**Hand-over note: packing line for mains cords**

The customer packs coiled mains cords into trays by hand, on two shifts, and can't staff it. They want a small six-axis industrial arm with a two-finger gripper and a camera at the wrist. We expect to sell 400 a year.

**What it must do**
- Carry 7 kg at the flange, tool included, with 906 mm reach from the waist axis to the wrist centre. An emergency stop loads the flange with 210 N.
- Serve trays over 300° around its base.
- Turn its three main joints at 250°/s or more, and its wrist joints at 360°/s or more.
- Repeat to 0.1 mm, because connectors come next.
- Grip bundles up to 50 mm thick without marking the sheath.
- Offer switched air for three double-acting tools (six lines, 4 mm tube, 6 bar) and tool signals close to the wrist.

**What it must fit**
- Existing tables with four M12 threads on a 170 mm square. The base, plugs and hanging cables apart, stays within 250 x 250 mm.
- Tool face to ISO 9409-1-31.5-4-M5.
- 230 V, 2,300 W, from a separate cabinet that is not part of this job.
- Under 60 kg with gripper and camera, for the customer's hoist.

**Conditions**
- Indoors, with lint and dust; wiped with a damp cloth.
- If power fails, it holds its pose. After a two-week shutdown it still knows its position.
- If the control fails, something solid must stop waist, shoulder and elbow at both ends of travel.

**Money and shop**
- Factory cost under $9,000 without the cabinet.
- We build light automation machinery. Tooling must pay back within the first year's 400 arms, and two fitters assemble at a bench with hand tools and an arbor press.

The designer's answer:

## What 7 kg at 906 mm asks of the joints

The links are 440 mm from shoulder to elbow and 435 mm on to the wrist, with the forearm line 35 mm above the elbow axis. The shoulder stands 30 mm ahead of the waist: 30 + 440 + √(435² + 35²) = 906 mm. The flange lies 84 mm further out.

Stretched level, the payload alone, centred at the flange, loads the shoulder with 7 × 9.81 × 0.96 = 66 N m. With the links I estimate 183 N m, still to be tested. That pose sizes the shoulder drive.

At 906 mm, 3 arc minutes of backlash in a planetary gearbox would move the tool 0.8 mm. The 0.1 mm target therefore calls for strain wave reducers. Each brings its own crossed roller bearing.

## Where the cables go decides the layout

| Choice | Alternative | Why it loses |
|---|---|---|
| Forked joints at shoulder, elbow and bend: drive on one side, hollow stub with a ball bearing on the other | One-sided joints | The harness would need a hollow reducer. At the shoulder's size that is 147 mm across and 4.4 kg, against 126 mm and 3.2 kg, plus a belt |
| Waist motor upright beside a hollow reducer | Motor on the waist axis | It blocks the harness, which must twist on that axis |
| Elbow motor 170 mm down the upper arm, with a belt | Motor on the elbow axis | Reducer and motor are 45 + 118 = 163 mm long; the housing is 122 mm wide |
| Three valves inside the forearm, one supply tube | Six tubes from the base | Six 4 mm tubes make a bundle 12 mm across, and the roll joint's 16 mm bore must also pass four leads |

The shoulder motor needs no belt. It lies across the arm in a barrel 164 mm wide, directly on its reducer.

## Six drives

Motors give three times their rated torque at peak and run to 6,000 rpm. I take 78 % efficiency.

| Axis | Motor, reducer | Rated / peak N m | Speed °/s | Demand |
|---|---|---|---|---|
| Waist | 750 W, 80:1 and belt | 179 / 395 | 355 | Acceleration |
| Shoulder | 750 W, 100:1 | 186 / 433 | 288 | 183 N m |
| Elbow | 400 W, 80:1 and belt | 80 / 178 | 355 | Payload 7 × 9.81 × 0.52 = 36 N m, plus links |
| Roll | 200 W, 50:1 and belt | 37 / 73 | 480 | 15 N m, payload 140 mm beyond the flange, wrist bent square |
| Bend | 100 W, 100:1 and belt | 22 / 37 | 405 | 15 N m, same payload |
| Flange | 100 W, 50:1 | 12 / 23 | 705 | 7 N m, payload 100 mm off axis |

The shoulder's ratio has little freedom. At 80:1 it gives 149 N m, which is too little. At 120:1, 250°/s needs 5,000 rpm, and the reducer takes 4,800.

The waist carries no weight moment. Arm, payload and rotor hold an estimated 325 J at full speed, so their inertia is about 17 kg m². The peak torque then reaches full speed in about 0.3 s.

Every motor has a spring-applied brake and an absolute encoder. Two lithium cells in the base are to keep the turn counters alive, one holding while the other is changed; so far the model has only their bare board.

## Stopping a runaway

**Waist.** A hardened dog on the turret meets an 18 mm steel pin in the base at ±171.3°. The drive's peak force is 395 / 0.066 = 6 kN. At 42 mm above the socket that gives 440 MPa in the pin, against a yield of 750 MPa. A crash bends the pin at 18³/6 × 750 = 730 N m, and 26° of bending takes up the 325 J. If the drive still pushes at its peak, the bend grows to 325 / (730 - 395 × 42 / 66) = 0.68 rad = 39°. The dog, which overlaps the pin by only 6 mm, may then slip over it: a thicker pin is due, unless a crash test shows that this one holds.

**Elbow.** An M8 screw head under a soft cap meets milled faces 2° past either limit. The drive's peak is 178 / 0.0645 = 2.8 kN.

**Shoulder.** A polyurethane buffer meets the saddle at -104°. A second one, on a boss cast on the arm's front, meets the turret's front slope at 113°. Without it the arm would lie 8 mm over the turret at 135°, and the castings would meet at about 139°. The drive's peak presses it with 433 / 0.098 = 4.4 kN, against 433 / 0.087 = 5.0 kN at the rear. If that squashes it by 5 mm, the arm goes 5 / 98 rad = 3° further, and about 25 mm are still left between arm and slope, which is room for a finger. At the buffer itself a finger can still be caught: it needs a guard, unless the customer confirms a fenced cell.

The shoulder's forward limit is therefore 109°. At full stretch the wrist centre is then 370 - 876 × sin 19° = 85 mm above the table, so no reach is lost with the tool face turned down. At the table's own level 6 mm are lost. Nearer the base the raised elbow asks less of the shoulder: 74° for a wrist centre 85 mm high and 300 mm from the waist axis. Support the arm before releasing that brake by hand, which the cabinet must allow only while a button is held.

## Pieces, at 400 a year

A pressure die for every link would have to be repaid by 400 castings, so the links are sand cast. Fifteen castings come from thirteen patterns, because the arm cover and the forearm cover each serve both sides. Sand asks for draft, walls of mostly 4 to 8 mm, and machined faces at joints, seats and close clearances.

| Pieces | Material | Process |
|---|---|---|
| Base, turret, arms, elbow, forearm, wrist, their covers | Aluminium A356 | Sand cast, milled, painted |
| Floor plate, panel, hatch, three motor plates, harness clamps | Mild steel S235 | Laser cut |
| Roll motor plate, cap, deck plate, camera bracket and hood | Aluminium 5052 | Laser cut, bent where needed |
| Three belt wheels, motor flange, camera link, gripper adapter | Aluminium 6061 | Turned or milled |
| Stubs, tool flange | Steel C45 | Turned |
| Waist dog, stop pin | 42CrMo4 | Milled or turned, hardened |
| Cable tubes, finger holders | Acetal | Turned, milled |
| Fingers, stop pad | TPU | Moulded |
| Gaskets, grommets, grip pads | NBR | Cut from sheet |

The idle cheek and the arm support are separate castings. Without that, the shoulder's barrel and the elbow could not enter their forks, because their reducers and stubs stand out at the sides.

Motors, reducers, belts, bearings, valves, gripper unit and camera are bought.

## Gripping a cord

The bought gripper opens 60 mm between its pads and grips with 140 N. Its fingers are two TPU skins joined by slanted ribs, which wrap round the bundle. Rubber pads touch the sheath. The camera sits on a hinged link, tilted 28°.

## Harness and sleeve

Loose cores in open braid rise through a 28 mm tube on the waist axis, pass the shoulder and elbow stubs, and run through a 16 mm tube on the roll axis. Clamps, ties and grommets hold them on both sides of each twisting joint. An earth lead reaches every link up to the wrist.

The roll tube then has little room left, and the flange drive is not hollow. Gripper and camera lines therefore run outside in a sleeve, with a slack loop between each two ties.

## Assembly and service

1. Press pins into the bare links, so that no pressing force passes through a reducer's bearing.
2. Build the waist; fit the upper arm on the driven cheek, then the stub and the idle cheek.
3. Complete wrist and forearm on the bench and screw them to the empty elbow housing.
4. Hang that in the upper arm, fit the elbow motor, and close the fork.
5. Thread the harness, fit the covers, then the tool.

Motor plates slide 2 mm each way to tension their belts. The roll belt is tensioned by a screw through the elbow's floor. The shoulder motor comes out once the shoulder cap, the idle cheek and the stub are off; the cap hides the screw in the motor's shaft.

## Check against the brief

| Target | Verdict |
|---|---|
| 7 kg at 906 mm | Load centred at the flange: 183 of 186 N m at the shoulder. Centred 140 mm beyond it, as taken for the wrist, the shoulder needs 193 N m. Held still at full stretch, the reducer's friction helps the motor, which gives 193 / 100 = 1.9 of its 2.4 N m: met on estimate. Raising the load there takes 193 / (100 × 0.78) = 2.5 N m, above the motor's rating but well within its peak; how warm it runs in the barrel is still to be measured. The reducer's full-life rating is 178, so this is no pose for fast cycles. Its life on two shifts must be calculated from the tray cycle; if too short, a larger size is due |
| 210 N emergency load | At the flange the bend joint takes 210 × 0.084 = 18 N m, within its peak of 37. Centred 140 mm beyond it, 210 × 0.224 = 47 N m. The 37 holds for peaks in every cycle; for a rare emergency stop, makers allow flat reducers of this size about 1.9 times as much, 1.9 × 37 = 70 N m. The chosen unit's own limit must be confirmed before release; if it is under 47, a larger reducer is needed. The structure is to be tested |
| 300° around the base | Met: 340° |
| 250 and 360°/s | Met: slowest 288 and 405°/s |
| 0.1 mm repeatability | To be tested |
| 50 mm bundles | Met: 60 mm. Marking to be tested |
| Six air lines at 6 bar, signals | Met: six switched ports and a common exhaust; valves rated 7 bar |
| Table, 250 mm square | Met: 170 mm pattern, about 223 x 218 mm |
| Tool face | Met: four M5 on 31.5 mm, boss 40, recess 20, pin hole 5 mm |
| 230 V, 2,300 W | Not shown: motor ratings alone add up to 2,300 W, before losses, gripper and brakes. The draw in a cycle is to be calculated and tested; if higher, the controller must cap it |
| Under 60 kg | Met on estimate: 53.9 kg |
| Dust and wiping | Gaskets and seals fitted; to be tested |
| Holds pose, keeps position | Brakes fitted; to be tested. Cells and holders must be added, and sized for two weeks of the encoders' standby current |
| Solid stops | Fitted at both ends of waist, shoulder and elbow; crashes to be tested. At full speed the payload alone brings ½ × 7 × (0.96 × 5.0)² = 81 J to the shoulder's buffers and ½ × 7 × (0.52 × 6.2)² = 36 J to the elbow's screw: with the links added, both must first be sized for it, and the waist's pin for a drive that still pushes |
| $9,000, tooling payback | Not costed. Sand casting, shared covers and laser-cut plates serve it; priced parts and tooling quotes must settle it |
| Two fitters, hand tools | Screws, press fits, glued pads, latching plugs, cable ties and hand crimps; whether base and upper arm fit the arbor press is to be checked |

Trade-offs and open points:
- A bent waist pin is renewed with the turret off.
- With this gripper, the adapter's corner can touch the forearm from about 117° of bend, so with it the controller must limit the bend to 115°; the model still allows 120°.
- The outer sleeve's loops can snag. Still unsolved: they need guides or a closer route.
- The first forearm castings need sectioning or X-ray, as a small void may form there.

design.py (build123d, millimetres) builds the pieces and their assembly, and ends with product, the parts list, where each made piece names the folder of its shop programs. Its other words: bodies: what moves as one, the first standing still; joins: how the copies of a body hold; joints: a tree, each at 0 in the pose drawn; couples: gears, screws, belts and cables; cables: drawn only; order: each copy with the way it comes from, and how far; show: about six seconds of the product at work; stands: false if it is held, hung or bolted down; mounted: what a wall, door or bench holds; yearly: how many are made in a year; spec: the ratings, loads, sizes and flows of such a product; drives: what moves each axis; tools: tool points with their payload. Part 1 of 5:

FILE: design.py
"""Six-axis table arm, 7 kg at 906 mm, with a two-finger gripper and a wrist camera."""
import math
from functools import cache
from typing import NamedTuple

from build123d import *


# ---------------------------------------------------------------- Axes
# Each link is drawn in its own frame: x across, -y forward, z up. Drives lie on the +x side, cables on the -x side.
SHOULDER_Z, SHOULDER_REACH, ARM_L, ELBOW_RISE, FORE_L, FLANGE_L = 370, 30, 440, 35, 435, 84
PRONG_LEAN, CAMERA_DIP, CAMERA_PIVOT, JAW_GAP = 5, 28, (-52, -153), 6
POSE = {"waist": 20, "shoulder": 24, "elbow": 21, "roll": 0, "bend": 45, "flange": -20}

HOME = Location()
TURRET = Rot(0, 0, POSE["waist"])
ARM = TURRET * Pos(0, -SHOULDER_REACH, SHOULDER_Z) * Rot(POSE["shoulder"], 0, 0)
ELBOW = ARM * Pos(0, 0, ARM_L) * Rot(POSE["elbow"], 0, 0)
FORE = ELBOW * Pos(0, -FORE_L, ELBOW_RISE) * Rot(0, POSE["roll"], 0)
WRIST = FORE * Rot(POSE["bend"] - 90, 0, 0)
TOOL = WRIST * Rot(0, 0, POSE["flange"])
PRONG = Pos(0, 0, ARM_L) * Rot(PRONG_LEAN, 0, 0)  # the prongs and their covers, in the upper arm
CAMERA = Pos(0, *CAMERA_PIVOT) * Rot(CAMERA_DIP, 0, 0)  # the camera's arm, in the tool
HALF_TURN, FLIP = Rot(0, 0, 180), Rot(180, 0, 0)

# ---------------------------------------------------------------- Kinds of feature
CUT, KEEP = Mode.SUBTRACT, Mode.INTERSECT
UPWARD, DOWNWARD = (Align.CENTER, Align.CENTER, Align.MIN), (Align.CENTER, Align.CENTER, Align.MAX)
WAYS = {"+x": (1, 0, 0), "-x": (-1, 0, 0), "+y": (0, 1, 0), "-y": (0, -1, 0), "+z": (0, 0, 1), "-z": (0, 0, -1)}
PITCH = {3: 0.5, 4: 0.7, 5: 0.8, 6: 1, 8: 1.25, 10: 1.5, 12: 1.75}
CLEAR = {3: 3.4, 4: 4.5, 5: 5.5, 6: 6.6, 8: 9, 10: 11, 12: 13.5}
HEAD = {3: 5.5, 4: 7, 5: 8.5, 6: 10, 8: 13, 10: 16, 12: 18}
COUNTERBORE = {3: 6.5, 4: 8, 5: 10, 6: 11, 8: 14, 10: 18, 12: 24}
SOCKET = {3: 2.5, 4: 3, 5: 4, 6: 5, 8: 6, 10: 8, 12: 10}
SUNK_HEAD = 2.24  # ISO 10642: head diameter over thread diameter
LEAD_IN, PILOT_PLAY, GASKET_T, GASKET_GAP, DRAFT = 0.5, 0.03, 0.5, 0.4, 1.5
MARK = (3, 7)  # a drilled groove on each side of a joint's seam: the two line up at the axis' zero


class Screws(NamedTuple):
    """A set of screws of class 10.9, fitted with thread locker. Each seat lies under a head, with z pointing out; grip is what they pass before their thread."""
    d: int
    length: float
    grip: float
    seats: list
    standard: str = "ISO4762"

    @property
    def mouths(self):
        return [seat * Pos(0, 0, -self.grip) for seat in self.seats]

    @property
    def tapped(self):
        return math.ceil(2 * (self.length - self.grip + 1.5 * PITCH[self.d])) / 2

    def moved(self, place):
        return self._replace(seats=[place * seat for seat in self.seats])


class Bore(NamedTuple):
    """A machined round room. Its mouth lies at the place, with z pointing out; a fit is finished and has a lead-in."""
    place: Location
    d: float
    depth: float
    fit: bool = False


def spots(way, level, at=((0, 0),)):
    """Places that face that way, at that level along its axis; at holds their other two coordinates."""
    k = "xyz".index(way[1])
    return [Location(Plane((*p[:k], level, *p[k:]), (0, 1, 0) if k == 0 else (1, 0, 0), WAYS[way])) for p in at]


def spot(way, level, *at):
    return spots(way, level, [at or (0, 0)])[0]


def ring(pcd, count, start=0, about=(0, 0)):
    turns = [math.radians(start + 360 * k / count) for k in range(count)]
    return [(about[0] + pcd / 2 * math.cos(t), about[1] + pcd / 2 * math.sin(t)) for t in turns]


def polar(r, angle, about=(0, 0)):
    return ring(2 * r, 1, angle, about)[0]


def grid(us, vs):
    return [(u, v) for u in us for v in vs]


def both(size):
    return -size, size


def pointing(place, direction):
    """The direction, given in the place's own axes, as seen from outside."""
    return (place * Pos(*direction)).position - place.position


def discs(d, at=((0, 0),)):
    with BuildSketch() as sketch:
        with Locations(*at):
            Circle(d / 2)
    return sketch.sketch


def outline(*corners):
    """A polygon; a third number at a corner is its radius."""
    with BuildSketch() as sketch:
        with BuildLine():
            Polyline(*[c[:2] for c in corners], close=True)
        make_face()
        for corner in corners:
            if len(corner) > 2 and corner[2]:
                fillet(sketch.vertices().sort_by_distance((*corner[:2], 0))[0], corner[2])
    return sketch.sketch


def mirrored(*corners):
    """The polygon whose right half these corners are."""
    return outline(*corners, *[(-c[0], *c[1:]) for c in reversed(corners) if c[0]])


def box(u0, u1, v0, v1, r=0):
    return outline((u0, v0, r), (u1, v0, r), (u1, v1, r), (u0, v1, r))


def hull(*circles):
    """The taut outline round circles (u, v, r), which are listed anticlockwise."""
    pairs = list(zip(circles, circles[1:] + circles[:1]))
    turns = [math.atan2(b[1] - a[1], b[0] - a[0]) - math.acos((a[2] - b[2]) / math.dist(a[:2], b[:2])) for a, b in pairs]

    def rim(circle, turn):
        return circle[0] + circle[2] * math.cos(turn), circle[1] + circle[2] * math.sin(turn)

    with BuildSketch() as sketch:
        with BuildLine():
            for (a, b), turn, following in zip(pairs, turns, turns[1:] + turns[:1]):
                Line(rim(a, turn), rim(b, turn))
                ThreePointArc(rim(b, turn), rim(b, turn + (following - turn) % math.tau / 2), rim(b, following))
        make_face()
    return sketch.sketch


def sector(inner, outer, start, end):
    """Part of a ring, between two angles."""
    with BuildSketch() as sketch:
        with BuildLine():
            for r in (inner, outer):
                CenterArc((0, 0), r, start, end - start)
            for angle in (start, end):
                Line(polar(inner, angle), polar(outer, angle))
        make_face()
    return sketch.sketch


def crowned(z0, z1, lower, half, upper, r=0):
    """A section with a flat top and bottom and bulged sides: its half widths below, in the middle and above."""
    with BuildSketch() as sketch:
        with BuildLine():
            for side in (1, -1):
                ThreePointArc((side * lower, z0), (side * half, (z0 + z1) / 2), (side * upper, z1))
            Line((-lower, z0), (lower, z0))
            Line((-upper, z1), (upper, z1))
        make_face()
        if r:
            fillet(sketch.vertices(), r)
    return sketch.sketch


def laid(sketch, axis, level):
    """The sketch, set across the axis: its coordinates are (y, z), (x, z) or (x, y)."""
    return {"x": Plane.YZ.offset(level), "y": Plane.XZ.offset(-level), "z": Plane.XY.offset(level)}[axis] * sketch


def slab(sketch, axis, start, end, mode=Mode.ADD, frame=HOME):
    """Extrudes the sketch along the axis, from start to end."""
    extrude(frame * laid(sketch, axis, start), amount=end - start, dir=pointing(frame, WAYS["+" + axis]), mode=mode)


def drafted(sketch, axis, start, end, mode=Mode.ADD, frame=HOME, draft=DRAFT):
    """Likewise, but narrowing from start to end."""
    way = pointing(frame, WAYS["+" + axis]) * math.copysign(1, end - start)
    extrude(frame * laid(sketch, axis, start), amount=abs(end - start), dir=way, taper=draft, mode=mode)


def spun(*corners, mode=Mode.ADD):
    """Revolves the profile (radius, z) about z."""
    revolve(laid(outline(*corners), "y", 0), Axis.Z, mode=mode)


def sink(places, *profile):
    """Cuts a round hole of that profile (radius, z) at each place."""
    with BuildPart(mode=Mode.PRIVATE) as cutter:
        spun((0, profile[0][1]), *profile, (0, profile[-1][1]))
    add([place * cutter.part for place in places], mode=CUT)


def bore(*bores):
    for place, d, depth, fit in bores:
        r, lead = d / 2, LEAD_IN * fit
        sink([place], (r + lead, 0), *[(r, -lead)] * fit, (r, -depth))


def clear(screws, sunk=0):
    """Clearance holes through the grip; a counterbore that runs so far out from the seat, or the head's countersink."""
    r, head = CLEAR[screws.d] / 2, SUNK_HEAD * screws.d / 2
    if screws.standard == "ISO10642":
        mouth = [(head, sunk)] * bool(sunk) + [(head, 0), (r, r - head)]
    else:
        mouth = [(COUNTERBORE[screws.d] / 2, sunk), (COUNTERBORE[screws.d] / 2, 0)] * bool(sunk) + [(r, 0)]
    sink(screws.seats, *mouth, (r, -screws.grip))


def tap(*sets):
    """Tapped holes, with the core hole two pitches deeper."""
    for screws in sets:
        r, pitch = screws.d / 2, PITCH[screws.d]
        sink(screws.mouths, (r, 0), (r, -screws.tapped), (r - pitch / 2, -screws.tapped), (r - pitch / 2, -screws.tapped - 2 * pitch))


def joint_face(cover, axis, end):
    """A gasket with the outline and the holes of the cover's joint face, which is its first or last along the axis."""
    face = cover.faces().filter_by(Plane(origin=(0, 0, 0), z_dir=WAYS["+" + axis])).sort_by(Axis((0, 0, 0), WAYS["+" + axis]))[end]
    with BuildPart() as gasket:
        extrude(Pos(face.normal_at() * GASKET_GAP) * face, amount=GASKET_T, dir=-face.normal_at())
    return gasket.part


def flat_gasket(plan, screws):
    """Under a plate. Its plan lies on the face that holds the screws' threads."""
    with BuildPart() as gasket:
        extrude(plan, amount=GASKET_T, dir=pointing(screws.mouths[0], (0, 0, 1)))
        sink(screws.mouths, (CLEAR[screws.d] / 2, GASKET_T), (CLEAR[screws.d] / 2, 0))
    return gasket.part


# ---------------------------------------------------------------- Motors, reducers and belts
class Motor(NamedTuple):
    """Short-frame AC servo with a spring-applied 24 V brake and an absolute encoder. Its flange is z = 0 and its shaft points up."""
    watts: int
    side: float
    corner: float
    pilot: float
    pcd: float
    screw: int
    flange: float
    shaft: float
    shaft_l: float
    key: float
    end_thread: int
    frame_l: float
    brake_l: float
    encoder_l: float
    encoder_d: float
    grams: int

    @property
    def torque(self):
        """N m, continuous, at 3000 rpm. It gives three times as much at peak, and runs to 6000 rpm."""
        return self.watts / (3000 * math.tau / 60)


SERVO_750 = Motor(750, 80, 104, 70, 90, 5, 8, 19, 35, 6, 5, 66, 30, 26, 50, 2900)
SERVO_400 = Motor(400, 60, 78, 50, 70, 4, 7, 14, 30, 5, 4, 66, 30, 22, 42, 1600)
SERVO_200 = Motor(200, 60, 78, 50, 70, 4, 7, 14, 30, 5, 4, 45, 30, 22, 42, 1200)
SERVO_100 = Motor(100, 40, 52, 30, 46, 3, 5, 8, 18, 3, 3, 42, 23, 15, 34, 560)
MOTOR_PILOT_H, RUN = 2.5, 0.05


class Gear(NamedTuple):
    """Sealed strain wave unit with its own crossed roller bearing; where a belt drives it, its input runs on bearings of its own.
    The arm has the long cup of the high-torque series, and the wrist the short one of the flat series, each with that series' torques.
    Its output face is z = 0; the other levels are depths under it."""
    series: str
    size: int
    ratio: int
    rated: float  # N m, for its full life at 2000 rpm
    continuous: float  # N m, the limit for the average torque
    peak: float
    od: float
    flange: tuple
    pcd: float
    count: int
    screw: int
    body: float
    proud: float
    length: float
    out_d: float
    out_pcd: float
    out_count: int
    out_screw: int
    shaft: float
    hollow: float
    dowels: tuple  # their holes in the output: diameter, circle and count
    grams: tuple  # housing, output, input

    @property
    def cup(self):
        """The flexspline's radius, and the level of its mouth."""
        return min(1.25 * self.size, self.out_d / 2 - 1), (11 if self.hollow else 3.5) - self.length


WAIST_GEAR = Gear("high-torque", 32, 80, 153, 217, 395, 147, (14, 25), 132, 12, 5, 115, 4, 57.5, 97, 72, 12, 5, 48, 36, (6, 72, 2), (2660, 1040, 660))
SHOULDER_GEAR = Gear("high-torque", 32, 100, 178, 281, 433, 126, (9, 20), 117, 16, 4, 108, 4, 52, 88, 60, 8, 8, 40, 0, (6, 60, 2), (1950, 760, 490))
ELBOW_GEAR = Gear("high-torque", 25, 80, 82, 113, 178, 98, (12, 21), 92, 16, 3, 85, 4, 45, 70, 57, 12, 4, 22, 0, (5, 57, 2), (840, 480, 280))
ROLL_GEAR = Gear("high-torque", 20, 50, 33, 44, 73, 95, (11, 19), 84, 12, 3, 74, 4, 44.5, 62, 44, 8, 4, 26, 21, (5, 50, 2), (900, 345, 135))
BEND_GEAR = Gear("flat", 17, 100, 16, 27, 37, 68, (12, 17), 62, 12, 3, 56, 2, 20, 46, 27, 8, 4, 20, 0, (3, 39, 2), (160, 105, 75))
FLANGE_GEAR = Gear("flat", 17, 50, 11, 18, 23, 70, (3, 22.5), 64, 8, 3, 56, 3, 26.5, 57, 49, 6, 3, 18, 0, (3, 49, 1), (270, 220, 50))
CUP_WALL, ORING_CORD, ORING_UNDER, ORING_GROOVE, EFFICIENCY = 0.8, 1.5, 5, (1.2, 2), 0.78
# A reducer that sits on its motor's shaft is open at both ends. An O-ring in each face, and the motor's oil seal, keep its grease in.
INPUT_RINGS, OUTPUT_RINGS = {SHOULDER_GEAR: 74, FLANGE_GEAR: 33}, {SHOULDER_GEAR: 44, FLANGE_GEAR: 21}  # their bores
IN_GROOVE = Pos(0, 0, ORING_CORD / 2 - ORING_GROOVE[0])  # from the grooved face


class Belt(NamedTuple):
    """Round-tooth belt from the motor's pulley to the reducer's."""
    pitch: float
    width: float
    teeth: int
    motor_teeth: int
    gear_teeth: int

    def radius(self, teeth):
        return teeth * self.pitch / math.tau

    def tip(self, teeth):
        return self.radius(teeth) - {3: 0.38, 5: 0.57}[self.pitch]

    @property
    def groove(self):
        """The HTD groove: its width, how far the centre of its round floor lies under the tips, and the tips' radius."""
        return {3: (1.82, 0.37, 0.25), 5: (3.2, 0.6, 0.4)}[self.pitch]

    @property
    def centres(self):
        step = self.radius(self.gear_teeth - self.motor_teeth)
        free = self.pitch * (self.teeth - (self.motor_teeth + self.gear_teeth) / 2)
        return (free + math.sqrt(free ** 2 - 8 * step ** 2)) / 4

    @property
    def slant(self):
        return math.asin(self.radius(self.motor_teeth - self.gear_teeth) / self.centres)

    @property
    def run(self):
        return self.centres * math.cos(self.slant)

    @property
    def phases(self):
        """Angles at which a tooth lies on the motor's pulley and on the reducer's."""
        top = math.pi / 2 - self.slant
        return math.degrees(top), math.degrees(top + self.run / self.radius(self.gear_teeth))


WAIST_BELT, ELBOW_BELT, ROLL_BELT, BEND_BELT = Belt(5, 15, 60, 32, 38), Belt(5, 9, 92, 24, 24), Belt(3, 9, 71, 30, 44), Belt(3, 6, 120, 36, 32)
BELT_SLIDE = 2  # of a motor plate, each way


class Pulley(NamedTuple):
    """Bought pulley with a keyway and a set screw; without a rim it has no flanges. z = 0 is the middle of its teeth, and the hub lies below."""
    belt: Belt
    teeth: int
    motor: Motor
    hub: float
    hub_l: float
    rim: float
    set_screw: int

    @property
    def half(self):
        return self.belt.width / 2 + 0.3

    @property
    def set_screws(self):
        level = -self.half - self.rim - self.hub_l / 2
        return Screws(self.set_screw, 5, 0, [spot("+y", self.motor.shaft / 2 + 5, 0, level)], "ISO4026")


WAIST_PULLEY = Pulley(WAIST_BELT, WAIST_BELT.motor_teeth, SERVO_750, 38, 9, 1.2, 4)
ELBOW_PULLEY = Pulley(ELBOW_BELT, ELBOW_BELT.motor_teeth, SERVO_400, 28, 7, 1.2, 4)
ELBOW_INPUT_PULLEY = ELBOW_PULLEY._replace(rim=0)  # each belt slides onto its reducer's pulley, and is guided by the motor's
ROLL_PULLEY = Pulley(ROLL_BELT, ROLL_BELT.motor_teeth, SERVO_200, 25, 7, 1.2, 4)
BEND_PULLEY = Pulley(BEND_BELT, BEND_BELT.motor_teeth, SERVO_100, 19, 6, 0.5, 3)


class Wheel(NamedTuple):
    """The maker's own pulley, screwed to a reducer's input. z = 0 is the shaft's end, which enters it from below."""
    belt: Belt
    pilot: float
    recess: float
    high: float
    hole: float
    pcd: float
    count: int
    grip: float
    screw_l: float

    @property
    def screws(self):
        return Screws(3, self.screw_l, self.grip, spots("+z", self.grip, ring(self.pcd, self.count)))


WAIST_WHEEL = Wheel(WAIST_BELT, 48, 2, 17, 36, 42, 6, 17, 22)
ROLL_WHEEL = Wheel(ROLL_BELT, 34, 2, 12, 21, 27.5, 6, 12, 16)
BEND_WHEEL = Wheel(BEND_BELT, 22, 1.5, 5.5, 6, 15, 4, 2.5, 8)
WAIST_INPUT, ROLL_INPUT, BEND_INPUT, ELBOW_INPUT = 17, 22, -22, 39  # the shafts' ends, from the output faces


def motor_screws(motor, place, length):
    return Screws(motor.screw, length, motor.flange, spots("-z", -motor.flange, ring(motor.pcd, 4, 45))).moved(place)


def flange_screws(gear, place, length, from_behind=False):
    way, level = ("-z", -gear.flange[1]) if from_behind else ("+z", -gear.flange[0])
    return Screws(gear.screw, length, gear.flange[1] - gear.flange[0], spots(way, level, ring(gear.pcd, gear.count, 180 / gear.count))).moved(place)


def output_screws(gear, place, length, grip, standard="ISO4762"):
    return Screws(gear.out_screw, length, grip, spots("+z", grip, ring(gear.out_pcd, gear.out_count, 180 / gear.out_count)), standard).moved(place)


DOWEL_ROOM = 0.5  # between each end of a pin and the floor of its hole


def output_dowels(gear, place):
    """The pins' ends, one diameter deep in the output. The pilot centres the output; the pins clock it, and back up the screws' grip against its reversing torque.
    They are pressed as deep into the bare link, over an anvil, and the output slips over them. The first is a round dowel, the second a diamond pin."""
    d, pcd, count = gear.dowels
    return [place * foot for foot in spots("+z", -d, ring(pcd, count))]


def output_dowel_holes(gear, place):
    d = gear.dowels[0]
    return [Bore(foot * spot("-z", d), d - DOWEL_FIT, d + DOWEL_ROOM) for foot in output_dowels(gear, place)]


def belt_place(motor, gear, level):
    """On the motor's axis, so far above its flange, with x toward the reducer's axis."""
    toward = (motor.inverse() * gear).position
    return motor * Pos(0, 0, level) * Rot(0, 0, math.degrees(math.atan2(toward.Y, toward.X)))


def clocked(place, like):
    """The place, turned about its z until its x lies like that of the other."""
    return Location(Plane(place.position, pointing(like, (1, 0, 0)), pointing(place, (0, 0, 1))))


def keyed(motor, play=0):
    """Section of a motor's shaft with its key, or of the hole for it."""
    with BuildSketch() as sketch:
        Circle(motor.shaft / 2 + play / 2)
        Rectangle(motor.shaft / 2 + 0.4 * motor.key + 4 * play, motor.key + play, align=(Align.MIN, Align.CENTER))
    return sketch.sketch


def motor_section(motor, relieved=True):
    with BuildSketch() as sketch:
        Rectangle(motor.side, motor.side)
        Circle(motor.corner / 2, mode=KEEP)
        with PolarLocations(motor.pcd / 2, 4, 45):
            if relieved:  # room for the screws' heads and the driver
                SlotCenterPoint((motor.screw, 0), (2 * motor.screw, 0), HEAD[motor.screw] + 1, mode=CUT)
            else:
                Circle(CLEAR[motor.screw] / 2, mode=CUT)
    return sketch.sketch


@cache
def make_motor_frame(motor):
    with BuildPart() as frame:
        slab(motor_section(motor, relieved=False), "z", -motor.flange, 0)
        slab(motor_section(motor), "z", -motor.frame_l, -motor.flange)
        spun((0, 0), (motor.pilot / 2, 0), (motor.pilot / 2, MOTOR_PILOT_H - 0.5), (motor.pilot / 2 - 0.5, MOTOR_PILOT_H), (0, MOTOR_PILOT_H))
        slab(discs(motor.side / 2 + 1), "z", 7.5 - motor.frame_l, -9.5, CUT)  # the stator's bore
        Hole(motor.shaft / 2 + RUN)
    return frame.part


@cache
def make_motor_rotor(motor):
    brake_z = -motor.frame_l - motor.brake_l / 4
    with BuildPart() as rotor:
        slab(discs(motor.shaft), "z", -motor.frame_l - motor.brake_l - motor.encoder_l / 2, motor.shaft_l)
        slab(keyed(motor), "z", 0.4 * motor.shaft_l, motor.shaft_l - 2)
        slab(discs(motor.side / 2), "z", 8 - motor.frame_l, -10)  # magnets
        slab(discs(0.7 * motor.side), "z", brake_z - 1.5, brake_z + 1.5)  # brake disc
        slab(discs(motor.end_thread), "z", motor.shaft_l - 3 * motor.end_thread, motor.shaft_l, CUT)
    return rotor.part


class Plug(NamedTuple):
    """Keyed, latching crimp housing, small enough to be drawn through every tube and stub on its way."""
    wide: float
    deep: float
    aside: float


MAIN_PLUG, POWER_PLUG, ENCODER_PLUG = Plug(19, 13, -9), Plug(10, 8.5, -5.5), Plug(8, 6, 6)
PLUGS = {MAIN_PLUG: "Main power plug", POWER_PLUG: "Power plug", ENCODER_PLUG: "Encoder plug"}
PLUG_H, PLUG_SUNK, PLUG_ENTRY, PLUG_PRESS = 9, 5, 5.5, 0.02


def plugs_of(motor):
    """For power and encoder. The motors of the three main axes take the large power plug."""
    return MAIN_PLUG if motor.watts >= SERVO_400.watts else POWER_PLUG, ENCODER_PLUG


def motor_socket(motor, plug):
    """The two sockets lie side by side, in the side of the brake."""
    return spot("+x", motor.side / 2, plug.aside, -motor.frame_l - motor.brake_l / 2)


def socket_plan(plug, grow=0):
    x, y = plug.wide / 2 + grow, plug.deep / 2 + grow
    return outline((-x, -y), (x, -y), (x, y - 1.5), (x - 1.5, y), (-x, y))


@cache
def make_motor_plug(plug):
    latch = math.copysign(plug.wide / 2, plug.aside)
    with BuildPart() as housing:
        slab(socket_plan(plug, PLUG_PRESS / 2), "z", -PLUG_SUNK, PLUG_H)
        slab(box(latch - 1.2, latch + 1.2, -1.5, 1.5), "z", 0, PLUG_H - 2)
    return housing.part


@cache
def make_motor_brake(motor):
    brake_z = -motor.frame_l - motor.brake_l / 4
    with BuildPart() as brake:
        slab(motor_section(motor), "z", -motor.frame_l - motor.brake_l, -motor.frame_l)
        slab(discs(0.7 * motor.side + 1), "z", brake_z - 1.8, brake_z + 1.8, CUT)
        Hole(motor.shaft / 2 + RUN)
        for plug in plugs_of(motor):
            slab(socket_plan(plug), "z", -PLUG_SUNK, 0, CUT, motor_socket(motor, plug))
    return brake.part


@cache
def make_motor_encoder(motor):
    top = -motor.frame_l - motor.brake_l
    with BuildPart() as encoder:
        spun((0, top), (motor.encoder_d / 2, top), (motor.encoder_d / 2, top - motor.encoder_l, 3), (0, top - motor.encoder_l))
        slab(discs(motor.shaft + 1), "z", top - motor.encoder_l / 2 - 1, top, CUT)
    return encoder.part


def output_depth(gear):
    return min(gear.flange[1] - 2, 0.55 * gear.length)


def drill_threads(*sets):
    """The tapped holes of a bought part."""
    for screws in sets:
        sink(screws.mouths, (screws.d / 2, 0), (screws.d / 2, -screws.tapped))


def face_groove(ring_bore):
    """The plan of an O-ring's groove in a flat face."""
    return discs(ring_bore + ORING_CORD + ORING_GROOVE[1]) - discs(ring_bore + ORING_CORD - ORING_GROOVE[1])


def make_gear_housing(gear, threads=(), recess=0, marks=()):
    """The circular spline, with the flange and the bearing's outer ring."""
    r, seat = gear.body / 2 - PILOT_PLAY / 2, -gear.flange[1]
    with BuildPart() as housing:
        slab(discs(2 * r), "z", -gear.length, -gear.proud)
        chamfer(housing.edges().group_by(Axis.Z)[0], 0.4)
        slab(discs(gear.od), "z", seat, -gear.flange[0])
        clear(flange_screws(gear, HOME, 0))
        if gear.length + seat > 2 * ORING_UNDER:
            deep, wide = ORING_GROOVE
            spun(*[(u, seat - ORING_UNDER + v) for u, v in ((r - deep, -wide / 2), (r + 1, -wide / 2), (r + 1, wide / 2), (r - deep, wide / 2))], mode=CUT)
        slab(discs(gear.out_d + 2 * RUN), "z", -output_depth(gear) - 0.3, 0, CUT)
        slab(discs(2 * (gear.cup[0] + RUN)), "z", gear.cup[1] - 0.3, 0, CUT)
        Hole(gear.shaft / 2 + RUN)
        if recess:
            bore(Bore(spot("-z", -gear.length), recess, MOTOR_PILOT_H + 0.3))
            slab(face_groove(INPUT_RINGS[gear]), "z", -gear.length, ORING_GROOVE[0] - gear.length, CUT)
        bore(*marks)
        drill_threads(*threads)
    return housing.part


def make_gear_output(gear, screws, spigot=0):
    """The flexspline's cup and hub, on the bearing's inner ring."""
    r, mouth = gear.cup
    with BuildPart() as output:
        slab(discs(gear.out_d - PILOT_PLAY), "z", -output_depth(gear), 0)
        chamfer(output.edges().group_by(Axis.Z)[-1], 0.4)
        spun((r - CUP_WALL, mouth), (r, mouth), (r, -output_depth(gear)), (r - CUP_WALL, -output_depth(gear)))
        slab(discs(gear.shaft + 2 * RUN), "z", -gear.length, -2 if spigot else 0, CUT)
        if spigot:
            slab(discs(spigot - PILOT_PLAY), "z", 0, 2.5)
        if gear in OUTPUT_RINGS:
            slab(face_groove(OUTPUT_RINGS[gear]), "z", -ORING_GROOVE[0], 0, CUT)
        d = gear.dowels[0]
        bore(*[Bore(foot * Pos(0, 0, d), d + DOWEL_FIT, d + DOWEL_ROOM) for foot in output_dowels(gear, HOME)])
        drill_threads(screws)
    return output.part


def cam(gear):
    """The wave generator's cam with its thin bearing, drawn round."""
    r, mouth = gear.cup
    slab(discs(2 * (r - CUP_WALL - RUN)), "z", mouth, mouth + gear.size / 4)


def make_gear_input(gear, low, high, wheel):
    """The wave generator on a shaft whose end carries a pulley."""
    end = spot("+z", high) if high > 0 else spot("-z", low)
    with BuildPart() as shaft:
        slab(discs(gear.shaft), "z", low, high)
        cam(gear)
        slab(discs(wheel.pilot - PILOT_PLAY), "z", -4 if gear.hollow else -1.7, 0, frame=end)
        if gear.hollow:
            Hole(gear.hollow / 2)
        drill_threads(wheel.screws.moved(end))
    return shaft.part


def make_gear_hub(gear, motor, tip, web):
    """The wave generator on a hub that takes the motor's shaft, whose tip lies at that level."""
    with BuildPart() as hub:
        slab(discs(gear.shaft), "z", 3.5 - gear.length, tip + web)
        cam(gear)
        slab(keyed(motor, PILOT_PLAY), "z", -gear.length, tip, CUT)
        Hole(CLEAR[motor.end_thread] / 2)
    return hub.part


def make_elbow_gear_input():
    with BuildPart() as shaft:
        slab(discs(ELBOW_GEAR.shaft), "z", 3 - ELBOW_GEAR.length, 2)
        cam(ELBOW_GEAR)
        slab(discs(SERVO_400.shaft), "z", 2, ELBOW_INPUT)
        slab(keyed(SERVO_400), "z", ELBOW_INPUT - 20, ELBOW_INPUT - 2)
    return shaft.part


def oring_bore(gear):
    return math.floor(gear.body - 2 * ORING_GROOVE[0] + 0.5)


def make_oring(ring_bore):
    with BuildPart() as seal:
        Torus((ring_bore + ORING_CORD) / 2, ORING_CORD / 2)
    return seal.part


def toothed(belt, teeth):
    """A pulley's section."""
    tip, (groove, under, corner) = belt.tip(teeth), belt.groove
    with BuildSketch() as sketch:
        Circle(tip)
        with PolarLocations(tip - under, teeth):
            SlotCenterPoint((groove, 0), (0, 0), groove, mode=CUT)
        fillet([vertex for vertex in sketch.vertices() if abs(math.hypot(vertex.X, vertex.Y) - tip) < 0.001], corner)
    return sketch.sketch


@cache
def make_pulley(pulley):
    belt, half = pulley.belt, pulley.half
    with BuildPart() as wheel:
        slab(toothed(belt, pulley.teeth), "z", -half, half)
        if pulley.rim:
            for level in (half, -half - pulley.rim):
                slab(discs(2 * belt.tip(pulley.teeth) + belt.pitch + 1), "z", level, level + pulley.rim)
        slab(discs(pulley.hub), "z", -half - pulley.rim - pulley.hub_l, -half - pulley.rim)
        slab(keyed(pulley.motor, PILOT_PLAY), "z", -30, 30, CUT)
        sink(pulley.set_screws.seats, (pulley.set_screw / 2, 6), (pulley.set_screw / 2, -6))
    return wheel.part


def make_wheel(wheel):
    with BuildPart() as part:
        slab(toothed(wheel.belt, wheel.belt.gear_teeth), "z", -wheel.recess, wheel.high)
        Hole(wheel.hole / 2)
        bore(Bore(spot("-z", -wheel.recess), wheel.pilot, wheel.recess, fit=True))
        clear(wheel.screws, sunk=wheel.high - wheel.grip)
    return part.part


def make_belt(belt):
    """About the motor's axis, with the reducer's on +x."""
    small, large, slant = belt.radius(belt.motor_teeth), belt.radius(belt.gear_teeth), belt.slant
    land, wrap = belt.tip(0) + 0.04, large * (math.pi - 2 * slant)

    def point(along, out):
        """So far along the pitch line, clockwise from the top of the motor's pulley, and so far outside it."""
        if along < belt.run:
            return (small + out) * math.sin(slant) + along * math.cos(slant), (small + out) * math.cos(slant) - along * math.sin(slant)
        if (along := along - belt.run) < wrap:
            turn = math.pi / 2 - slant - along / large
            return belt.centres + (large + out) * math.cos(turn), (large + out) * math.sin(turn)
        if (along := along - wrap) < belt.run:
            return belt.centres + (large + out) * math.sin(slant) - along * math.cos(slant), -(large + out) * math.cos(slant) - along * math.sin(slant)
        turn = slant - math.pi / 2 - (along - belt.run) / small
        return (small + out) * math.cos(turn), (small + out) * math.sin(turn)

    tooth = [(-0.28, 0), (-0.24, 0.26), (-0.08, 0.41), (0.08, 0.41), (0.24, 0.26), (0.28, 0)]  # in pitches: along the belt, and inward
    inside = [point((k + u) * belt.pitch, land - v * belt.pitch) for k in range(belt.teeth) for u, v in tooth]
    back = 0.25 * belt.pitch
    with BuildPart() as loop:
        with BuildSketch(Plane.XY.offset(-belt.width / 2)):
            add(hull((0, 0, small + back), (belt.centres, 0, large + back)))
            Polygon(*reversed(inside), align=None, mode=CUT)
        extrude(amount=belt.width)
    return loop.part


# ---------------------------------------------------------------- Standard parts
@cache
def make_fastener(standard, d, length):
    tip = [(d / 2, min(0.12 * d, 0.6) - length), (d / 2 - min(0.12 * d, 0.6), -length), (0, -length)]
    head, top, key = {
        "ISO4762": ([(0.45 * HEAD[d], d), (HEAD[d] / 2, 0.9 * d), (HEAD[d] / 2, 0), (d / 2, 0)], d, SOCKET[d]),
        "ISO7380": ([(0.39 * d, 0.55 * d), (0.95 * d, 0.2 * d, 0.2 * d), (0.95 * d, 0), (d / 2, 0)], 0.55 * d, 0.63 * d),
        "ISO10642": ([(SUNK_HEAD * d / 2, 0), (d / 2, (1 - SUNK_HEAD) * d / 2)], 0, 0.63 * d),
        "ISO4026": ([(d / 2, 0)], 0, d / 2)}[standard]
    with BuildPart() as screw:
        spun((0, top), *head, *tip)
        with BuildSketch(Plane.XY.offset(top)):
            RegularPolygon(key / 2, 6, major_radius=False)
        extrude(amount=-(0.55 if standard == "ISO4762" else 0.4) * d, mode=CUT)
    return screw.part


DOWEL_D, DOWEL_L, DOWEL_FIT, SPACER_D, TERMINAL_T, LOCK_WASHER_T = 6, 16, 0.02, 7, 0.8, 0.5


@cache
def make_dowel(d=DOWEL_D, length=DOWEL_L):
    with BuildPart() as pin:
        Cylinder(d / 2, length, align=UPWARD)
        chamfer(pin.edges().filter_by(GeomType.CIRCLE), d / 10)
    return pin.part


DIAMOND_LAND, DIAMOND_FLANK, DIAMOND_UNDER, DIAMOND_RELIEF = 1 / 6, 30, 0.01, (0.2, 0.5)  # land in diameters, its flanks' angle, the g6 head's undersize, and the grinding relief


@cache
def make_diamond_pin(d):
    """As long as the round dowel. Its head, which is its lower end, bears on two lands along y, and is free along x, toward the dowel."""
    r, head, lead, (deep, wide) = d / 2, (d - DIAMOND_UNDER) / 2, d / 10, DIAMOND_RELIEF
    neck, slope = d - wide, math.tan(math.radians(DIAMOND_FLANK))
    half = head * (DIAMOND_LAND + math.sqrt(1 - DIAMOND_LAND ** 2) * slope)
    with BuildPart() as pin:
        spun((0, 0), (head - lead, 0), (head, lead), (head, neck), (r - deep, neck), (r - deep, neck + wide), (r, neck + wide), (r, 2 * d - lead), (r - lead, 2 * d), (0, 2 * d))
        slab(discs(2 * d) - mirrored((0, -half / slope), (half, 0), (0, half / slope)), "z", 0, neck, CUT)
    return pin.part


def dowel_holes(places, outer=False):
    """The pins stand half in each piece: pressed into the inner one, while the outer one slips over them."""
    return [Bore(place * Pos(0, 0, DOWEL_L / 2) * (FLIP if outer else HOME), DOWEL_D + (DOWEL_FIT if outer else -DOWEL_FIT), DOWEL_L / 2 + outer) for place in places]


class Bearing(NamedTuple):
    """Sealed thin-section ball bearing, standing on z = 0."""
    d: float
    od: float
    wide: float
    grams: int

    @property
    def seat(self):
        """The housing's bore, H7."""
        return self.od + 0.02

    @property
    def journal(self):
        """The stub's diameter, k5."""
        return self.d + 0.02


SHOULDER_BEARING, ELBOW_BEARING, BEND_BEARING = Bearing(80, 100, 10, 150), Bearing(60, 78, 10, 100), Bearing(50, 65, 7, 51)
STUB_FLANGE_T, STUB_PLAY = 7, 0.1
BEARING_FLOAT = 0.5  # the reducer locates a joint, so the idle bearing is tight on its stub and slides in its seat, which runs through or is so much deeper


def make_outer_ring(bearing):
    middle, ball = (bearing.d + bearing.od) / 4, (bearing.od - bearing.d) / 8
    with BuildPart() as race:
        spun((middle + 0.6 * ball, 0), (bearing.od / 2, 0, 0.4), (bearing.od / 2, bearing.wide, 0.4), (middle + 0.6 * ball, bearing.wide))
        with Locations((0, 0, bearing.wide / 2)):
            Torus(middle, ball + RUN, mode=CUT)
    return race.part


def make_inner_ring(bearing):
    """With the row of balls, drawn as a bead."""
    middle, ball = (bearing.d + bearing.od) / 4, (bearing.od - bearing.d) / 8
    with BuildPart() as race:
        spun((bearing.d / 2, 0, 0.4), (middle - 0.6 * ball, 0), (middle - 0.6 * ball, bearing.wide), (bearing.d / 2, bearing.wide, 0.4))
        with Locations((0, 0, bearing.wide / 2)):
            Torus(middle, ball)
    return race.part


def make_spacer(length):
    with BuildPart() as spacer:
        Cylinder(SPACER_D / 2, length, align=UPWARD)
        Hole(2.15)
    return spacer.part


@cache
def make_pillar(length):
    """Hexagon standoff, tapped M4 at both ends."""
    with BuildPart() as pillar:
        with BuildSketch():
            RegularPolygon(SPACER_D / 2, 6, major_radius=False)
        extrude(amount=length)
        bore(Bore(spot("+z", length), 4, PILLAR_THREAD), Bore(spot("-z", 0), 4, PILLAR_THREAD))
    return pillar.part


LARGE_LEAD, SMALL_LEAD, ENCODER_LEAD, SIGNAL_LEAD, AIR_TUBE, EARTH_LEAD = 6, 5, 3, 4, 4, 2.5
TIE_FLOOR, SLEEVE_D, BUNDLE_D, TIE_LOOP, PILLAR_L, PILLAR_THREAD = 2, 18, 14, 13, 30, 10


def loop_height(d):
    return d / 2 + 4


@cache
def make_tie(d=SLEEVE_D):
    """Cable tie with a screw eye, drawn closed round a bundle that runs along x."""
    with BuildPart() as tie:
        slab(discs(8), "z", 0, TIE_FLOOR)
        slab(outline((3, 0), (7, 0), (TIE_LOOP - 2, 2.6), (TIE_LOOP - 2, 3.6), (9, 3.6), (6, TIE_FLOOR), (3, TIE_FLOOR)), "y", -2, 2)
        slab(discs(d + 2.8, [(0, loop_height(d))]), "x", TIE_LOOP - 2.4, TIE_LOOP + 2.4)
        slab(discs(d, [(0, loop_height(d))]), "x", TIE_LOOP - 3, TIE_LOOP + 3, CUT)
        slab(discs(CLEAR[4]), "z", 0, TIE_FLOOR, CUT)
    return tie.part


GROMMET_T, GROMMET_SQUEEZE, GROMMET_SLIT = 5, 0.4, 1


def grommet_groove(d, place, deep=1.5):
    """In a stub's bore: it holds the grommet against the harness's pull and push."""
    return Bore(place * Pos(0, 0, GROMMET_T), d + 2 * deep, GROMMET_T)


def grommet(d, leads):
    """Rubber disc for a stub's groove. Each lead (x, y, diameter) is pushed in through a slit, and is gripped when the disc is pressed home."""
    with BuildPart() as disc:
        with BuildSketch():
            Circle((d + GROMMET_SQUEEZE) / 2)
            for x, y, lead in leads:
                with Locations((x, y)):
                    Circle((lead - GROMMET_SQUEEZE) / 2, mode=CUT)
                    Rectangle(d / 2, GROMMET_SLIT, rotation=math.degrees(math.atan2(y, x)), align=(Align.MIN, Align.CENTER), mode=CUT)
        extrude(amount=GROMMET_T)
    return disc.part


def earth_screw(mouth, length=8):
    """Through a ring terminal and a toothed washer, on a face that is left bare."""
    return Screws(4, length, TERMINAL_T + LOCK_WASHER_T, [mouth * Pos(0, 0, TERMINAL_T + LOCK_WASHER_T)])


def make_lock_washer():
    with BuildPart() as washer:
        Cylinder(4, LOCK_WASHER_T, align=UPWARD)
        Hole(2.15)
    return washer.part


def make_washer(inner, outer, thick):
    with BuildPart() as washer:
        Cylinder(outer / 2, thick, align=UPWARD)
        Hole(inner / 2)
    return washer.part


PLATE_WASHERS = {4: (4.3, 9, 0.8), 5: (5.3, 10, 1)}  # ISO 7089, over the slots of the motor plates


def on_washers(screws):
    thick = PLATE_WASHERS[screws.d][2]
    return screws._replace(grip=screws.grip + thick, seats=[seat * Pos(0, 0, thick) for seat in screws.seats])


def make_stud(length):
    """Self-clinching M4 stud; its head lies flush in the sheet's far face."""
    with BuildPart() as stud:
        Cylinder(2, length, align=UPWARD)
        chamfer(stud.edges().sort_by(Axis.Z)[-1], 0.45)
    return stud.part


def make_nut():
    """ISO 4032 M4."""
    with BuildPart() as nut:
        with BuildSketch():
            RegularPolygon(3.5, 6, major_radius=False)
        extrude(amount=3.2)
        spun((2, 0), (3.5, 0), (4.1, 0.45), (4.1, 2.75), (3.5, 3.2), (2, 3.2), mode=KEEP)
    return nut.part


def make_ring_terminal():
    with BuildPart() as terminal:
        slab(hull((0, 0, 4), (9, 0, 2)), "z", 0, TERMINAL_T)
        slab(discs(4, [(0, 2)]), "x", 6, 13)
        slab(discs(4.3), "z", 0, TERMINAL_T, CUT)
    return terminal.part


def make_panel_socket(d, high, wall):
    """Round keyed socket with a collar; its thread passes a panel so thick, whose face is z = 0."""
    with BuildPart() as socket:
        slab(discs(d), "z", -wall - 10, high)
        with BuildSketch():
            RegularPolygon(d / 2 + 1.5, 6, major_radius=False)
        extrude(amount=3)
        slab(discs(d - 3), "z", high - 6, high, CUT)
        slab(box(-1, 1, d / 2 - 3, d / 2 - 1), "z", high - 6, high)
        slab(discs(1, ring(d / 2, 10)), "z", high - 6, high - 1)
    return socket.part


def make_panel_nut(d):
    with BuildPart() as nut:
        with BuildSketch():
            RegularPolygon(d / 2 + 1.5, 6, major_radius=False)
            Circle(d / 2, mode=CUT)
        extrude(amount=3)
    return nut.part


FITTING_THREAD = 10


@cache
def make_air_fitting():
    """M5 push-in fitting for a 4 mm tube. Its long thread reaches through the forearm's wall, and is sealed in the valve block."""
    with BuildPart() as fitting:
        spun((1.25, -FITTING_THREAD), (2.5, -FITTING_THREAD), (2.5, 0), (4.5, 0), (4.5, 4.5), (3.2, 4.5), (3.2, 5.5), (4.2, 5.5), (4.2, 6.5), (2, 6.5), (2, 1), (1.25, 1))
    return fitting.part


def make_stub(flange, inner, bearing, shoulder, screws, groove):
    """The hollow journal of a fork's idle side. z = 0 lies on the floor of its seat."""
    r, journal, end = flange / 2 - STUB_PLAY / 2, bearing.journal / 2, shoulder + bearing.wide
    with BuildPart() as stub:
        spun((inner / 2 + 1, 0), (r - 0.5, 0), (r, 0.5), (r, STUB_FLANGE_T), (journal + 2.5, STUB_FLANGE_T), (journal + 2.5, shoulder), (journal, shoulder),
             (journal, end - 0.5), (journal - 0.5, end), (inner / 2 + 1, end), (inner / 2, end - 1), (inner / 2, 1))
        bore(groove)
        clear(screws, sunk=STUB_FLANGE_T - screws.grip)
    return stub.part


def motor_plate(plan, axis, levels, motor, place, screws, fixing, frame=HOME, tapped=(), cleared=()):
    """A plate that carries a motor. Its slots lie along the belt: it is drawn out until the belt sounds its note, and then screwed down."""
    slots = [Plane(clocked(seat, place)) for seat in fixing.seats]
    with BuildPart() as plate:
        slab(plan, axis, *levels, frame=frame)
        sink([place], (motor.pilot / 2 + 0.1, 10), (motor.pilot / 2 + 0.1, -1))
        for holes in (screws, *tapped):
            sink(holes.mouths, (holes.d / 2, 1), (holes.d / 2, -10))
        for holes in cleared:
            clear(holes)
        with BuildSketch(*slots):
            SlotCenterToCenter(2 * BELT_SLIDE, CLEAR[fixing.d])
        extrude(amount=-fixing.grip, mode=CUT)
    return plate.part


# ---------------------------------------------------------------- Base
BASE_R, BASE_H, BASE_WALL, DECK_Z, LIP, LIP_H = 94, 196, 7, 172, 12, 14
BULGE_X, BULGE_Y, BULGE_R = -76, 24, 40  # room for the waist motor
FOOT, FOOT_H, FOOT_PITCH = (-120, 102, -102, 102), 20, 170
PAD_AT, PANEL_T = 97, 3
PANEL_IN = PAD_AT + GASKET_GAP
PANEL_OUT = PANEL_IN + PANEL_T
PANEL, PANEL_WINDOW = (-45, 45, 40, 140), (-33, 33, 50, 130)
HATCH, HATCH_WINDOW = (-38, 38, 40, 134), (-27, 27, 49, 125)
WAIST_OUT_Z, WAIST_MOTOR_Z, WAIST_PLATE_T, WAIST_BELT_Z = 182, 130, 6, 156.5
WAIST_SEAL = (160, 180, 10)
FLOOR_T, FLOOR_RECESS, DECK_SEAT = 3, 4, 2
FLOOR_Z = FLOOR_RECESS - GASKET_GAP - FLOOR_T

WAIST_GEAR_AT = spot("-z", WAIST_OUT_Z)
WAIST_MOTOR_AT = spot("+z", WAIST_MOTOR_Z, -WAIST_BELT.centres, 0)
WAIST_BELT_AT = belt_place(WAIST_MOTOR_AT, WAIST_GEAR_AT, WAIST_BELT_Z - WAIST_MOTOR_Z)
WAIST_OUTPUT_SCREWS = output_screws(WAIST_GEAR, WAIST_GEAR_AT, 16, WAIST_OUT_Z - DECK_Z)
WAIST_MOTOR_SCREWS = motor_screws(SERVO_750, WAIST_MOTOR_AT, 14)
WAIST_PLATE_SCREWS = Screws(5, 16, WAIST_PLATE_T, spots("-z", WAIST_MOTOR_Z, grid((-50, -29), both(48))))
FOOT_BOLTS = Screws(12, 35, FOOT_H - 2, spots("+z", FOOT_H - 2, grid(both(FOOT_PITCH / 2), both(FOOT_PITCH / 2))))
FOOT_DOWELS = [Bore(place, 8, 10) for place in spots("-z", 0, grid([FOOT_PITCH / 2], both(62)))]
FLOOR_SCREWS = Screws(4, 10, FLOOR_T + GASKET_GAP, spots("-z", FLOOR_Z, [(88, 0), *grid([27], both(84)), *grid([-84], both(57))]), "ISO10642")

PANEL_SCREWS = Screws(4, 10, PANEL_OUT - PAD_AT, spots("+y", PANEL_OUT, grid(both(39), (46, 134))))
HATCH_SCREWS = Screws(4, 10, PANEL_OUT - PAD_AT, spots("+x", PANEL_OUT, grid(both(32), (46, 128))), "ISO7380")
BASE_BORES = [
    Bore(spot("+z", BASE_H), WAIST_SEAL[1], WAIST_SEAL[2], fit=True),
    Bore(spot("+z", BASE_H - WAIST_SEAL[2]), WAIST_SEAL[0] + 4, 1),
    Bore(spot("+z", WAIST_OUT_Z + 3), WAIST_GEAR.out_d, 3, fit=True),
    Bore(spot("+z", WAIST_OUT_Z), WAIST_GEAR.shaft + 6, WAIST_OUT_Z - DECK_Z + DECK_SEAT)]
DECK_SEATS = [Bore(seat * Pos(0, 0, DECK_SEAT), 15, DECK_SEAT) for seat in WAIST_OUTPUT_SCREWS.seats]
# The waist's stop: a tough pin stands in a deep socket, and reaches up through a slot into the track of the turret's dog. The drive's peak torque (6 kN) only springs it.
# A crash bends it along the slot, at 730 N m or 19 kN: 26 degrees take up the 325 J of arm, payload and rotor at full reach and speed. A bent pin is renewed.
WAIST_STOP_Y, DOG_TRACK, STOP_SLOT, STOP_ROOT_Z, STOP_SOCKET_L, STOP_FLOOR = -WAIST_GEAR.pcd / 2, (114, 150), (64, 22), 145, 40, 10
STOP_PIN_D, STOP_PIN_L, STOP_PIN_TIP, STOP_PIN_PLAY = 18, 85, (10, 8), 0.2
STOP_SOCKET = Bore(spot("+z", STOP_ROOT_Z, 0, WAIST_STOP_Y), STOP_PIN_D + STOP_PIN_PLAY, STOP_SOCKET_L, fit=True)
STOP_PIN_AT = STOP_SOCKET.place * Pos(0, 0, -STOP_SOCKET_L)
STOP_BOSS_Z = STOP_ROOT_Z - STOP_SOCKET_L - STOP_FLOOR
WAIST_STOP_SCREWS = Screws(6, 20, STOP_FLOOR, [spot("-z", STOP_BOSS_Z, 0, WAIST_STOP_Y)])  # keeps the pin in its socket
STOP_SEAT = Bore(WAIST_STOP_SCREWS.seats[0] * Pos(0, 0, DECK_SEAT), 15, DECK_SEAT)
WAIST_MARK_ANGLE = 140
BASE_MARK = Bore(spot("+z", BASE_H, *polar(98, WAIST_MARK_ANGLE)), MARK[0], 1.5)
FOOT_TIE_SCREWS = Screws(4, 10, TIE_FLOOR, spots("+z", FOOT_H + TIE_FLOOR, [(-110, 90)]), "ISO7380")  # the sleeve's strain relief
MAIN_SOCKET_AT, WRIST_SOCKET_AT, USER_SOCKET_AT = spots("+y", PANEL_OUT, [(-14, 74), (16, 108), (-16, 110)])
AIR_INLET_AT = spot("+y", PANEL_OUT, 20, 82)
MAIN_SOCKET_D, WRIST_SOCKET_D, USER_SOCKET_D, AIR_INLET_D = 28, 24, 16, 10
EARTH_STUD_AT, EARTH_STUD = spot("-y", PANEL_OUT, 22, 60), (4, 10)
EARTH_SEAT, SHORT_SPACER, LONG_SPACER = Bore(spot("-z", DECK_Z - DECK_SEAT, 40, 50), 15, DECK_SEAT), 4, 14
EARTH_GRIP = SHORT_SPACER + TERMINAL_T + LOCK_WASHER_T
EARTH_SCREWS = Screws(4, 12, EARTH_GRIP, [EARTH_SEAT.place * Pos(0, 0, EARTH_GRIP - DECK_SEAT)])
BASE_TIE_SCREWS = Screws(4, 20, LONG_SPACER + TIE_FLOOR, spots("-z", WAIST_MOTOR_Z - LONG_SPACER - TIE_FLOOR, [(0, 48)]), "ISO7380")
BOARD, BOARD_R, BOARD_T, BOARD_STAND = (50, 72), 2, 1.6, 8
BOARD_HOLES, BOARD_PLUGS, CELL_HOLDERS = grid(both(21), both(32)), grid(both(11), [32.3]), grid(both(8.9), [-26.5])
BOARD_AT = spot("-x", PANEL_IN - BOARD_STAND, 0, 87)
BOARD_SCREWS = Screws(3, 6, BOARD_T, spots("+z", BOARD_T, BOARD_HOLES), "ISO7380").moved(BOARD_AT)
STANDOFFS_AT = [BOARD_AT * place for place in spots("+z", -BOARD_STAND - PANEL_T, BOARD_HOLES)]
STANDOFF_D = 4.2


def base_plan(grow):
    return hull((0, 0, BASE_R + grow), (BULGE_X, BULGE_Y, BULGE_R + grow), (BULGE_X, -BULGE_Y, BULGE_R + grow))


def pad_face(plate):
    """The seat of a plate runs down to the foot, so that the pattern draws."""
    _, half, _, top = plate
    return mirrored((half + 3, FOOT_H - 1), (half, top, 6))


@cache
def base_skin():
    with BuildPart() as skin:
        extrude(box(*FOOT, 14), amount=FOOT_H, taper=1.5)
        loft([laid(base_plan(2.6), "z", 0), laid(base_plan(-1), "z", BASE_H)])
        slab(pad_face(PANEL), "y", 70, PAD_AT)
        slab(pad_face(HATCH), "x", 70, PAD_AT)
    return skin.part


@cache
def base_room():
    with BuildPart() as room:
        slab(base_plan(-BASE_WALL), "z", LIP_H, DECK_Z - DECK_SEAT)
        fillet(room.edges().filter_by(Axis.Z, reverse=True), 4)
        slab(base_plan(-LIP), "z", -10, LIP_H + 5)
        with Locations(*WAIST_PLATE_SCREWS.mouths):  # posts of the motor plate
            Cone(9, 6.5, DECK_Z - WAIST_MOTOR_Z - WAIST_PLATE_T, align=DOWNWARD, mode=CUT)
        slab(mirrored((STOP_SLOT[0] / 2 + BASE_WALL, -BASE_R), (STOP_SLOT[0] / 2 + BASE_WALL, WAIST_STOP_Y + 18, 14)), "z", STOP_ROOT_Z - 6, DECK_Z, CUT)  # walls of the stop's slot
        slab(mirrored((33, -BASE_R), (14, WAIST_STOP_Y + 18, 10)), "z", STOP_BOSS_Z - DECK_SEAT, DECK_Z, CUT)  # and of its socket
        slab(box(*PANEL_WINDOW, 8), "y", 60, PAD_AT + 10)
        slab(box(*HATCH_WINDOW, 6), "x", 60, PAD_AT + 10)
    return room.part


def dog_track():
    return discs(DOG_TRACK[1]) - discs(DOG_TRACK[0])


def stop_slot():
    with BuildSketch() as slot:
        with Locations((0, WAIST_STOP_Y)):
            SlotOverall(*STOP_SLOT)
    return slot.sketch


def make_base():
    with BuildPart() as base:
        add(base_skin())
        add(base_room(), mode=CUT)
        slab(base_plan(0.5), "z", 0, FLOOR_RECESS, CUT)
        bore(*BASE_BORES, *FOOT_DOWELS, *DECK_SEATS, EARTH_SEAT, BASE_MARK, *output_dowel_holes(WAIST_GEAR, WAIST_GEAR_AT))
        slab(dog_track(), "z", WAIST_OUT_Z, BASE_H - WAIST_SEAL[2], CUT)
        slab(stop_slot(), "z", STOP_ROOT_Z, BASE_H - WAIST_SEAL[2], CUT)
        bore(STOP_SOCKET, STOP_SEAT)
        clear(WAIST_STOP_SCREWS)
        clear(FOOT_BOLTS, sunk=3)
        clear(WAIST_OUTPUT_SCREWS)
        tap(FLOOR_SCREWS, PANEL_SCREWS, HATCH_SCREWS, WAIST_PLATE_SCREWS, EARTH_SCREWS, FOOT_TIE_SCREWS)
    return base.part


def make_waist_stop_pin():
    """Bright bar, tempered to 28 HRC, so that it yields at 750 MPa and bends without breaking."""
    r, tip, neck = STOP_PIN_D / 2, STOP_PIN_TIP[0] / 2, STOP_PIN_L - STOP_PIN_TIP[1]
    with BuildPart() as pin:
        spun((0, 0), (r - 1, 0), (r, 1), (r, neck - 4), (tip, neck), (tip, STOP_PIN_L - 0.5), (tip - 0.5, STOP_PIN_L), (0, STOP_PIN_L))
        tap(WAIST_STOP_SCREWS.moved(STOP_PIN_AT.inverse()))
    return pin.part


def make_floor_plate():
    with BuildPart() as plate:
        slab(base_plan(0), "z", FLOOR_Z, FLOOR_Z + FLOOR_T)
        clear(FLOOR_SCREWS)
    return plate.part


def make_floor_gasket():
    return flat_gasket(laid(base_plan(0) - base_plan(-LIP), "z", FLOOR_RECESS), FLOOR_SCREWS)


def make_connector_panel():
    with BuildPart() as panel:
        slab(box(*PANEL, 6), "y", PANEL_IN, PANEL_OUT)
        for place, d in ((MAIN_SOCKET_AT, MAIN_SOCKET_D), (WRIST_SOCKET_AT, WRIST_SOCKET_D), (USER_SOCKET_AT, USER_SOCKET_D), (AIR_INLET_AT, AIR_INLET_D)):
            bore(Bore(place, d + 0.3, PANEL_T))
        clear(PANEL_SCREWS)
        bore(Bore(EARTH_STUD_AT * FLIP, EARTH_STUD[0], PANEL_T))
    return panel.part


def make_panel_gasket():
    return flat_gasket(laid(box(*PANEL, 6) - box(*PANEL_WINDOW, 8), "y", PAD_AT), PANEL_SCREWS)


def make_battery_hatch():
    with BuildPart() as hatch:
        slab(box(*HATCH, 6), "x", PANEL_IN, PANEL_OUT)
        clear(HATCH_SCREWS)
        sink(STANDOFFS_AT, (STANDOFF_D / 2, PANEL_T), (STANDOFF_D / 2, 0))
    return hatch.part


def make_battery_gasket():
    return flat_gasket(laid(box(*HATCH, 6) - box(*HATCH_WINDOW, 6), "x", PAD_AT), HATCH_SCREWS)


def make_standoff():
    with BuildPart() as standoff:
        Cylinder(STANDOFF_D / 2, BOARD_STAND + PANEL_T, align=UPWARD)
        Hole(1.5)
    return standoff.part


def make_battery_board():
    with BuildPart() as board:
        with BuildSketch():
            RectangleRounded(*BOARD, BOARD_R)
            with Locations(*BOARD_HOLES):
                Circle(1.6, mode=CUT)
            with Locations(*CELL_HOLDERS), Locations((-6, 2.75), (6, 49.25)):  # Keystone 2460 holder, for an AA cell
                Circle(1.3, mode=CUT)
        extrude(amount=BOARD_T)
    return board.part


def make_air_inlet():
    """Bulkhead union for a 4 mm tube."""
    r = AIR_INLET_D / 2
    with BuildPart() as union:
        spun((2, -PANEL_T - 10), (r, -PANEL_T - 10), (r, 0), (r + 2, 0), (r + 2, 4), (r - 0.5, 4), (r - 0.5, 9), (2, 9))
    return union.part
